Subject: Drive chain for small karts and machines

Hello,

We sell spares for go-karts, mini bikes and small garden machines, mostly to owners who do their own repairs. We need a single-strand drive chain to ANSI B29.1 size No. 35. We expect to sell 200,000 a year. It is a cheap product, and price decides most sales.

It must run on the sprockets that people already have, from 11 teeth upward. Their pitch is 9.525 mm, their tooth seats are cut for a 5.08 mm round, and the teeth are 4.3 mm wide. The standard gives the teeth 4.78 mm of room between the chain's sides.

We sell it as a closed loop of 160 pitches. Pulled taut, it must measure 1,524 mm, plus 0.15 % at most. Owners must be able to open and close it at the trackside with fingers or ordinary pliers, and to shorten it at home with a common chain tool. On most machines the axle slides 15 mm in its slots to set the slack.

A typical engine puts 3 kW through a 17-tooth sprocket at 1,800 rpm. Hard starts pull up to 1.9 kN. That must not lengthen the chain for good, nor crack it however often it happens. The breaking load must be at least the standard's 7.9 kN.

The chain runs in the open, in dust and wet grass, and gets oil now and then. We would like 100 running hours before it has grown 2 % longer. It must also keep for a year in its box without rusting. The box measures 150 x 150 mm inside and is 15 mm deep.

Regards,
Purchasing, kart and machine spares

---

**What the sprocket and the engine ask**

The sprocket fixes three faces: a pitch of 9.525 mm, a 5.08 mm round in the tooth seat, and 4.78 mm between the plates. On 11 teeth each joint turns 360 / 11 = 33 degrees as it runs on.

Chain speed on 17 teeth is 17 x 9.525 mm x 30 turns a second = 4.86 m/s, so 3 kW pulls with about 620 N. Hard starts at 1.9 kN govern. I size the links for 2,150 N, which leaves some margin, and then check them at 7.9 kN.

**No room for a roller**

The usual chain joint has a pin, a bush and a loose roller. Here all three would have to fit inside 5.08 mm. With 0.6 mm walls for bush and roller, and some play, the pin shrinks to about 2.5 mm. Its two shear sections then total 9.8 mm², and at about 700 MPa they part at 6.9 kN, short of 7.9.

So I leave the roller out and let the tooth push on the bush itself. A 0.7 mm wall leaves a 3.68 mm bore and room for a 3.58 mm pin. Two sections of 10.07 mm² hold about 14 kN. The price is that the bush slides a little on each tooth, so it must be hard and kept oiled.

**Two kinds of link**

Two inner plates pressed onto two bushes make a rigid inner link. Two outer plates pressed onto two pins make the next one. The outer plates stand 7.58 mm apart over bushes 7.28 mm long, which leaves 0.30 mm of side float and a way in for oil.

An offset link would let the owner shorten by one pitch, but it is one more piece, with bent plates. Taking out two pitches moves the axle by only 9.5 mm, and the slots give 15. I do without it.

**Plates**

All plates are C45 steel, and all but the cover plate of the connecting link are 1.25 mm thick. An inner plate is 8.5 mm high round a 5.02 mm hole. The pair keeps about 8.6 mm² beside the holes, so 2,150 N gives 250 MPa and 7.9 kN gives about 915 MPa. Unhardened C45, at some 620 MPa, would part at 5.4 kN. Hardened to about 45 HRC it reaches some 1,400 MPa and 12 kN. Plates 1.0 mm thick would still reach the breaking load, but would raise the working stress by a quarter, which matters under repeated starts.

Neighbouring inner plates lie in one plane with their holes about 9.5 mm apart, so 8.5 mm of height leaves about 1 mm between their ends. Outer plates have smaller holes, 3.54 mm, and need only 7.5 mm of height. Both are waisted, because the section beside the hole governs and metal in the middle adds only weight.

**Holding the length over 160 joints**

The length band is 2.3 mm wide. An error of 0.01 mm a pitch uses up 1.6 mm of it, so two small effects have to be designed in.

First, tension shifts each pin in its bush. The press fit closes the bore's ends by about 0.04 mm, which leaves 0.06 mm of play there. With pins one full pitch apart the loop would measure 80 x (9.525 + 9.525 + 0.06) = 1,528.8 mm, which is too long. I set the pins 9.48 mm apart, and the sum becomes 80 x (9.525 + 9.48 + 0.06) = 1,525.2 mm.

Second, press fits and hardening stretch a plate by about 0.02 mm between its holes. Uncorrected, that adds 3.2 mm to the loop. Inner plates are therefore made with 9.505 mm centres and outer plates with 9.46.

**A link that opens by hand**

An endless riveted loop would be strongest, but the owner could not open it. A pressed-on closing plate needs a press. I use two longer pins fixed in an ordinary outer plate, a cover plate that slips over them, and a spring clip in their grooves. The cover plate's 3.65 mm holes clear the pins by 0.07 mm.

A plate that slips on tires sooner than one pressed on. At 1.25 mm, like the others, the cover plate is estimated to last without limit only to about 1.6 kN, short of the 1.9 kN of hard starts. So it is 1.7 mm thick, for about 1.6 x 1.7 / 1.25 = 2.2 kN. More height would not do instead, as ANSI B29.1 stops outer plates at 0.82 of the pitch, or 7.8 mm. With this plate and the clip to hold, the connecting pins are 13.55 mm long, against 12.0 mm for the riveted ones.

The clip is 0.6 mm spring steel. It drops over the first pin's head and slides 4 mm, and its legs spread 0.35 mm each to pass the second groove. It carries none of the chain's pull. Its closed end should lead in running, so that a knock does not push it off.

**Making 32 million of each main piece**

Every main piece is needed about 32 million times a year, so each gets its own hard tooling.

- Plates are pierced and blanked from coil, their holes shaved to size, then hardened, tempered and tumbled. This asks for one thickness, an outline of smooth arcs and about 1.4 thicknesses of metal round each hole. The cover plate takes a 1.7 mm coil of its own and keeps only 1.1 thicknesses round its holes, so its piercing still needs a trial.
- Bushes are cut from 0.7 mm strip of 16MnCr5, curled round a mandrel, coined shut and case hardened. Turning them would waste the bore as chips. The seam faces across the link, away from the pin's pressure.
- Pins are cropped from 16MnCr5 wire, case hardened, ground, and riveted in the chain. Riveting spreads the rim only from 3.58 to 3.75 mm, as a hard skin would crack under a full head.
- Connecting pins follow the same route, but with a groove rolled before hardening, and only the plain end is spun over its plate.
- Clips are blanked from hardened strip, tumbled and blackened.

Zinc plating would help against rust. But 8 µm on each surface adds 0.03 mm to a pin fit of 0.04, and takes the same from the play. Oil and grease have to do the job instead. Steel is bought in as coil, strip and wire, and the oil and grease ready for use.

**Assembly**

Bushes are pressed into one inner plate and the second plate is pressed on flush. Pins go into the lower outer plates, inner links drop over them, and the upper outer plates are pressed on to a stop that sets the side float. Both ends of each pin are riveted. The strand is pulled to about 2.6 kN to settle the fits, measured and dipped in hot grease. The connecting link, cover plate and clip close the loop. It is then folded into a double strand and coiled flat.

**Check against the brief**

- Sprocket fit: met. The bush is 5.08 mm, the width 4.78 mm, and the teeth have 0.24 mm on each side. Joints turn about 126 degrees either way against 33 needed. Taut, the bushes stand 9.525 and 9.54 mm apart in turn, a small unevenness that I accept for the pin play.
- Length: on target by sum, 1,525.2 mm in a band of 1,524.0 to 1,526.3, but not yet shown. The margin is thin: the mean play may drift only about 0.013 mm either way. The stretch is an estimate too, and an error of 0.007 mm a plate would use up that margin, so hole centres must be confirmed on the first preloaded lot, and corrected if it measures off.
- Breaking load of 7.9 kN: met by sum. The inner plates are weakest, at about 12 kN.
- No lasting stretch at 1.9 kN: met by sum for the riveted strand, which is preloaded beyond that. The connecting link goes on later and is to be tested.
- No cracks however many hard starts: to be tested. The weak spot is the connecting link's slip-fit cover plate, which is the price of opening by hand. At 1.7 mm thick it is estimated to last without limit to about 1.6 x 1.7 / 1.25 = 2.2 kN, against 1.9 kN. Its life at 1.9 kN is to be tested, and so is the riveted strand's.
- 3 kW running and 100 hours to 2 % growth: to be tested, in dust and wet grass and with oil only now and then. The pin presses on its bush with 620 N / (3.58 x 7.28 mm) = 24 MPa. Growth of 2 % is 0.19 mm a joint.
- Opening with fingers or pliers: to be tested. I estimate about 20 N on the clip.
- Shortening with a chain tool: to be tested. The small rims are meant to press back through the plate.
- Axle adjustment: met, 9.5 mm a step against 15.
- A year in the box without rust: to be tested. Bare steel depends on its grease.
- Box: met. The coil is 122 x 128 mm and 13.55 mm high, in a box of 150 x 150 mm and 15 mm deep.
- Price: not costed. The fits need holes and bushes held to about 0.01 mm, which is the main risk to it.

design.py (build123d, millimetres) builds the pieces and their assembly, and ends with product, the parts list, where each made piece names the folder of its shop programs.

FILE: design.py
"""No. 35 bushed drive chain: a closed loop of 160 pitches with a clip link, coiled on its side."""
from math import acos, atan2, degrees, radians, tan

from build123d import *


# Faces that mate with an ANSI B29.1 No. 35 sprocket
PITCH = 9.525
BUSH_D = 5.08
INNER_WIDTH = 4.78

WORKING_LOAD = 2150  # allowed tension in newtons

# Plates
PLATE_T = 1.25
INNER_H, INNER_WAIST = 8.5, 6.1
OUTER_H, OUTER_WAIST = 7.5, 5.2
EDGE_R = 0.2  # die roll and tumbling
SIDE_PLAY = 0.15  # between an inner and an outer plate

# Bush, curled from strip
BUSH_L = INNER_WIDTH + 2 * PLATE_T
BUSH_WALL = 0.7  # the strip's thickness
BORE = BUSH_D - 2 * BUSH_WALL
LEAD_R = 0.15  # the strip's rounded edges lead the bush into the plates
SEAM, SEAM_EDGE = 0.02, 0.08  # the strip's ends butt square, and shut in the plates; their die roll shows as a line

# Heights from the chain's middle plane
INNER_Z = (INNER_WIDTH + PLATE_T) / 2
OUTER_Z = INNER_Z + PLATE_T + SIDE_PLAY
OUTER_FACE = OUTER_Z + PLATE_T / 2

# Pins
PIN_D, PIN_L = 3.58, 12.0
RIVET_D, RIM_L = 3.75, 0.4  # the riveted rim, across and along the pin
END_R = 0.25

# Press fits, in holes that are shaved to size
BUSH_HOLE = BUSH_D - 0.06
PIN_HOLE = PIN_D - 0.04
CLOSURE = 0.04  # by which the fit narrows the ends of the bush's bore

# Under tension the pins move over in their bushes, so they stand closer by that play and the bushes stay one pitch apart
PIN_PLAY = BORE - CLOSURE - PIN_D
OVERLENGTH = 0.015  # in two pitches: the taut loop is 1525.2 long, in the middle of ISO 606's 0 to +0.15 %
PIN_PITCH = PITCH - PIN_PLAY + OVERLENGTH

# Hardening and the press fits stretch a plate, so it is made shorter and its bushes or pins end up at their pitch
STRETCH = 0.02
INNER_CENTRES, OUTER_CENTRES = PITCH - STRETCH, PIN_PITCH - STRETCH

# Connecting link
COVER_T = 1.7  # thicker than the other plates, as a slip fit tires sooner than a press fit
COVER_FACE = OUTER_FACE - PLATE_T + COVER_T
CONNECTING_L, CLIP_END = 13.55, 7.75  # the pin's length; from the middle plane to its grooved end
DISH_D, DISH_DEPTH = 2.6, 0.2  # the hollow that spinning leaves in the riveted end
SLIP_HOLE = 3.65  # in the cover plate
GROOVE_D, GROOVE_W = 3.0, 0.75
GROOVE_TOP = 0.1 - COVER_FACE  # begins just inside the cover plate
CLIP_T, CLIP_W, CLIP_R = 0.6, 6.6, 0.3  # thickness, width, corners
SLOT_W, SEAT_D = 3.1, 2.8  # the slot slides on the first groove, the seat grips the second
THROAT, THROAT_END, MOUTH_ANGLE = 2.3, 1.2, 30  # the legs' gap, its end past the pin, its lead-in
WINDOW_D, CLIP_TRAVEL = 4.0, 4.0  # the window takes a pin's head, one push from the seat

# The coil. Links are counted from the inner link after the connecting link; inner and outer links alternate.
LINKS = 160
FOLD = 126.5  # a joint's turn either way, until two inner plates meet
CLIMB = 0.14  # the connecting link stands on its longer pins, and each link toward it rides up in its side play
START = (-9.3, -17.3)
HEADINGS = [  # of each link in degrees; the last two close the loop
    314.5, 321.5, 17, 28.5, 84, 318, 84, 116.5, 75.5, 89.5, 107, 123, 163.5, 173.5, 183.5, 208, 230, 240, 248.5, 258.5,
    258, 294, 304, 319.5, 314.5, 321.5, 358.5, 14, 20, 25, 26, 71.5, 78.5, 88.5, 94.5, 94.5, 94.5, 106.5, 123, 144.5,
    152, 163, 173.5, 183.5, 205.5, 211, 220, 230.5, 235, 252, 256.5, 260.5, 273.5, 286, 294.5, 294.5, 328.5, 314, 188.5, 210,
    100.5, 114.5, 116, 114.5, 108, 90, 82.5, 75.5, 72, 57.5, 55.5, 49, 42, 31.5, 23, 3.5, 358, 350.5, 340, 334,
    322.5, 304, 294.5, 281.5, 273, 274, 274, 268.5, 257.5, 253.5, 228, 200, 205, 203.5, 191.5, 184, 161.5, 136, 134.5, 143,
    120, 115.5, 100.5, 80, 76.5, 69, 58.5, 50.5, 36, 26.5, 3.5, 353.5, 343, 329, 303, 286.5, 273, 275, 275.5, 266,
    251.5, 206, 205, 200, 178.5, 141.5, 134.5, 136, 114, 77.5, 79, 68, 49.5, 28, 3.5, 343.5, 302, 270.5, 255.5, 253.5,
    264, 204, 139.5, 135.5, 77, 77.5, 311, 257, 318, 84, 73.5, 75.5, 184, 58, 183.5, 209, 247, 259.5,
]

TEETH, SAG = 16, 1  # the sprocket; degrees a joint in the two runs
TAIL, MESH = range(52, 74), [55, 56, 57, 58, 59]  # the joints that open; the first joint in mesh, pitch by pitch
CLOSING = 68  # the joint where the two strands meet
SLACK = [48, 49, 50, 51, CLOSING, 69, 70, 74, 75]  # the joints that follow


def link_plate(pitch, height, waist, hole_d, thickness=PLATE_T):
    """A figure of eight: two round eyes, hollow flanks tangent to them, and a hole in each eye."""
    eye_r = height / 2
    flank_r = ((pitch / 2) ** 2 + (waist / 2) ** 2 - eye_r**2) / (height - waist)
    x, y, _ = Vector(pitch / 2, 0) + Vector(-pitch / 2, waist / 2 + flank_r).normalized() * eye_r
    with BuildPart() as plate:
        with BuildSketch():
            with BuildLine():
                ThreePointArc((-x, y), (0, waist / 2), (x, y))
                ThreePointArc((x, y), (pitch / 2 + eye_r, 0), (x, -y))
                ThreePointArc((x, -y), (0, -waist / 2), (-x, -y))
                ThreePointArc((-x, -y), (-pitch / 2 - eye_r, 0), (-x, y))
            make_face()
        extrude(amount=thickness / 2, both=True)
        fillet(plate.edges().filter_by(GeomType.CIRCLE), EDGE_R)
        with GridLocations(pitch, 0, 2, 1):
            Hole(hole_d / 2)
    return plate.part


def make_inner_plate():
    return link_plate(INNER_CENTRES, INNER_H, INNER_WAIST, BUSH_HOLE)


def make_outer_plate():
    return link_plate(OUTER_CENTRES, OUTER_H, OUTER_WAIST, PIN_HOLE)


def make_cover_plate():
    return link_plate(PIN_PITCH, OUTER_H, OUTER_WAIST, SLIP_HOLE, COVER_T)


def make_bush():
    """The seam faces +y, across the link, where the pin does not bear."""
    with BuildPart() as bush:
        Cylinder(BUSH_D / 2, BUSH_L)
        fillet(bush.edges().filter_by(GeomType.CIRCLE), LEAD_R)
        Hole(BORE / 2)
        with BuildSketch():
            with Locations((0, BUSH_D / 2)):
                Rectangle(SEAM, BUSH_D)
                RegularPolygon(SEAM_EDGE + SEAM / 2, 4)
        extrude(amount=BUSH_L, both=True, mode=Mode.SUBTRACT)
    return bush.part


def make_pin():
    """Riveting flares the rim of each end; the press fits hold the plates, and the rims back them up."""
    with BuildPart() as pin:
        with BuildSketch(Plane.XZ):
            Polygon((0, 0), (PIN_D / 2, 0), (PIN_D / 2, OUTER_FACE), (RIVET_D / 2, PIN_L / 2 - RIM_L),
                    (RIVET_D / 2, PIN_L / 2), (0, PIN_L / 2), align=None)
            mirror(about=Plane.XZ)
        revolve(axis=Axis.Z)
        ends = pin.edges().group_by(Axis.Z)
        fillet(ends[0] + ends[-1], END_R)
    return pin.part


def make_connecting_pin():
    """The top is pressed into the back plate and spun, which dishes it; the lower end has the clip's groove."""
    top = CONNECTING_L - CLIP_END
    with BuildPart() as pin:
        with BuildSketch(Plane.XZ):
            Polygon((0, -CLIP_END), (PIN_D / 2, -CLIP_END), (PIN_D / 2, OUTER_FACE), (RIVET_D / 2, OUTER_FACE),
                    (RIVET_D / 2, top), (DISH_D / 2, top), (0, top - DISH_DEPTH), align=None)
            with Locations((GROOVE_D / 2, GROOVE_TOP)):
                Rectangle(PIN_D, GROOVE_W, align=(Align.MIN, Align.MAX), mode=Mode.SUBTRACT)
        revolve(axis=Axis.Z)
        ends = pin.edges().filter_by(GeomType.CIRCLE).group_by(Axis.Z)
        fillet([ends[0][0], ends[-1].sort_by(SortBy.RADIUS)[-1]], END_R)
    return pin.part


def make_spring_clip():
    """Closed at -x; pushed toward +x, its legs spread over the second pin and shut behind it."""
    mouth_x = PIN_PITCH / 2 + THROAT_END
    mouth_y = THROAT / 2 + CLIP_W / 2 * tan(radians(MOUTH_ANGLE))
    with BuildPart() as clip:
        with BuildSketch() as outline:
            SlotCenterToCenter(PIN_PITCH, CLIP_W)
            with Locations((-PIN_PITCH / 2 + CLIP_TRAVEL / 2, 0)):
                SlotCenterToCenter(CLIP_TRAVEL, SLOT_W, mode=Mode.SUBTRACT)
            with Locations((-PIN_PITCH / 2 + CLIP_TRAVEL, 0)):
                Circle(WINDOW_D / 2, mode=Mode.SUBTRACT)
            with Locations((PIN_PITCH / 2, 0)):
                Circle(SEAT_D / 2, mode=Mode.SUBTRACT)
                Rectangle(PIN_PITCH, THROAT, mode=Mode.SUBTRACT)
            Polygon((mouth_x, -THROAT / 2), (mouth_x + CLIP_W / 2, -mouth_y), (mouth_x + CLIP_W / 2, mouth_y),
                    (mouth_x, THROAT / 2), align=None, mode=Mode.SUBTRACT)
            fillet(outline.vertices().filter_by(lambda v: v.X > -PIN_PITCH / 2 + 1 and abs(v.Y) < CLIP_W / 2 - 0.1), CLIP_R)
        extrude(amount=CLIP_T)
    return clip.part


def coil():
    """The place of each link: its middle, with x toward the next link."""
    axes = [Vector(START)]
    for i, heading in enumerate(HEADINGS):
        axes.append(axes[-1] + Vector(PIN_PITCH if i % 2 else PITCH, 0).rotate(Axis.Z, heading))
    gap = axes[0] - axes[-1]
    swing = degrees(acos((gap.length**2 + PITCH**2 - PIN_PITCH**2) / (2 * gap.length * PITCH)))
    axes.append(axes[-1] + gap.normalized().rotate(Axis.Z, -swing) * PITCH)
    places = []
    for i, (a, b) in enumerate(zip(axes, axes[1:] + axes[:1])):
        lift = max(0, CLIP_END - PIN_L / 2 - CLIMB * min(i + 1, LINKS - 1 - i))
        places.append(Location((a + b) / 2 + Vector(0, 0, PIN_L / 2 + lift), degrees(atan2(b.Y - a.Y, b.X - a.X))))
    return places


if __name__ == "__main__":
    links = coil()
    inner_links, outer_links, connecting = links[::2], links[1:-1:2], links[-1]
    bush_ends, pin_ends = ([Pos(-pitch / 2, 0), Pos(pitch / 2, 0)] for pitch in (PITCH, PIN_PITCH))
    inner_plate, outer_plate, bush = make_inner_plate(), make_outer_plate(), make_bush()
    pin, connecting_pin = make_pin(), make_connecting_pin()
    assembly = Compound(children=[
        *[link * Pos(0, 0, z) * inner_plate for link in inner_links for z in (-INNER_Z, INNER_Z)],  # Inner plate
        *[link * end * bush for link in inner_links for end in bush_ends],  # Bush
        *[link * Pos(0, 0, z) * outer_plate for link in outer_links for z in (-OUTER_Z, OUTER_Z)],  # Outer plate
        *[link * end * pin for link in outer_links for end in pin_ends],  # Pin
        connecting * Pos(0, 0, OUTER_Z) * outer_plate,  # Outer plate
        *[connecting * end * connecting_pin for end in pin_ends],  # Connecting pin
        connecting * Pos(0, 0, COVER_T / 2 - COVER_FACE) * make_cover_plate(),  # Cover plate-1
        connecting * Pos(0, 0, -COVER_FACE - CLIP_T) * make_spring_clip(),  # Spring clip-1
    ])

    def pair(piece, link):
        """The two copies of a piece in a link: lower and upper plate, or first and second bush or pin."""
        return [f"{piece}-{link // 2 * 2 + n}" for n in (1, 2)]

    def every(piece, first=1, step=1):
        """Copies in the riveted outer links."""
        return [f"{piece}-{n}" for n in range(first, LINKS - 1, step)]

    back_plate, connecting_pins = f"Outer plate-{LINKS - 1}", pair("Connecting pin", 0)
    bodies, joins = {}, []
    for i in range(LINKS - 1):
        plates, rounds = (pair("Outer plate", i), pair("Pin", i)) if i % 2 else (pair("Inner plate", i), pair("Bush", i))
        bodies[f"link {i}"] = plates + rounds
        joins += [[a, b, how] for a in rounds for b in plates for how in (["press", "stake"] if i % 2 else ["press"])]
    bodies[f"link {LINKS - 1}"] = [back_plate, *connecting_pins, "Cover plate-1", "Spring clip-1"]
    joins += [[a, back_plate, how] for a in connecting_pins for how in ("press", "stake")]
    joins.append(["Spring clip-1", "Connecting pin-2", "snap"])
    pivots = [list((link * (pin_ends if i % 2 else bush_ends)[0]).position) for i, link in enumerate(links)]
    bends = [(links[i].orientation.Z - links[i - 1].orientation.Z + 180) % 360 - 180 for i in range(LINKS)]
    up, down, along = [0, 0, 1], [0, 0, -1], list(connecting.x_axis.direction)

    def hinge(i):
        """Joint i lies between link i and the one before; both strands hang from link 0."""
        before, after = f"link {(i - 1) % LINKS}", f"link {i}"
        return {"on": before, "moves": after, "axis": up} if 0 < i < CLOSING else {"on": after, "moves": before, "axis": down}

    def wrap(first):
        """The outer fold opened into two runs and a half turn round a sprocket, which begins at joint first."""
        return {f"joint {i}": (-360 / TEETH if first <= i < first + TEETH / 2 else SAG) - bends[i] if i in TAIL else 0
                for i in range(LINKS) if i not in SLACK}

    plate_steel, case_steel = ({"material": grade, "finish": "#6e6a62 steel"} for grade in ("steel C45", "case-hardening steel 16MnCr5"))
    product = {
        "name": "No. 35 bushed drive chain, 160 pitches",
        "yearly": 200000,
        "part_of": "chain drive",
        "pieces": {
            "Inner plate": {"folder": "inner_plate", **plate_steel},
            "Outer plate": {"folder": "outer_plate", **plate_steel},
            "Cover plate": {"folder": "cover_plate", **plate_steel},
            "Bush": {"folder": "bush", **case_steel},
            "Pin": {"folder": "pin", **case_steel, "set": True},
            "Connecting pin": {"folder": "connecting_pin", **case_steel, "set": True},
            "Spring clip": {"folder": "spring_clip", "material": "spring steel", "finish": "blackened steel", "flexible": True},
        },
        "bodies": bodies,
        "joins": joins,
        "joints": [{"name": f"joint {i}", "type": "hinge", "at": pivots[i], "limp": True,
                    "range": [-FOLD - bends[i], FOLD - bends[i]], **hinge(i)}
                   for i in [*range(1, CLOSING), 0, *range(LINKS - 1, CLOSING, -1)]],
        # The closing joint is a hinge like the others, with the same range
        "loops": [{"between": [f"link {CLOSING - 1}", f"link {CLOSING}"], "at": pivots[CLOSING], "axis": up}],
        "order": [
            {"put": every("Outer plate", 1, 2)},
            {"put": every("Pin"), "from": up, "travel": 15},
            *[step for i in range(0, LINKS, 2) for step in (
                {"group": f"link {i}", "steps": [
                    {"put": pair("Inner plate", i)[:1]},
                    {"put": pair("Bush", i), "from": up, "travel": 10},
                    {"put": pair("Inner plate", i)[1:], "from": up, "travel": 5}]},
                {"put": [f"@link {i}"], "from": up, "travel": 15})],
            {"put": every("Outer plate", 2, 2), "from": up, "travel": 5},
            {"group": "connecting link", "steps": [{"put": [back_plate]}, {"put": connecting_pins, "from": down, "travel": 5}]},
            {"put": ["@connecting link"], "from": up, "travel": 15},
            {"put": ["Cover plate-1"], "from": down, "travel": 8},
            {"put": ["Spring clip-1"], "path": [[-CLIP_TRAVEL * v for v in along], [0, 0, -8]]},
        ],
        "show": [{"move": wrap(MESH[0]), "seconds": 2.4},
                 *[{"move": wrap(first), "seconds": 0.3, "steady": True} for first in MESH[1:] + MESH[-2::-1] + MESH[1:]]],
        "spec": {"size": [122, 128, CONNECTING_L], "grams": 500,
                 "loads": [{"on": "Connecting pin-2", "newtons": WORKING_LOAD, "way": along}]},
    }
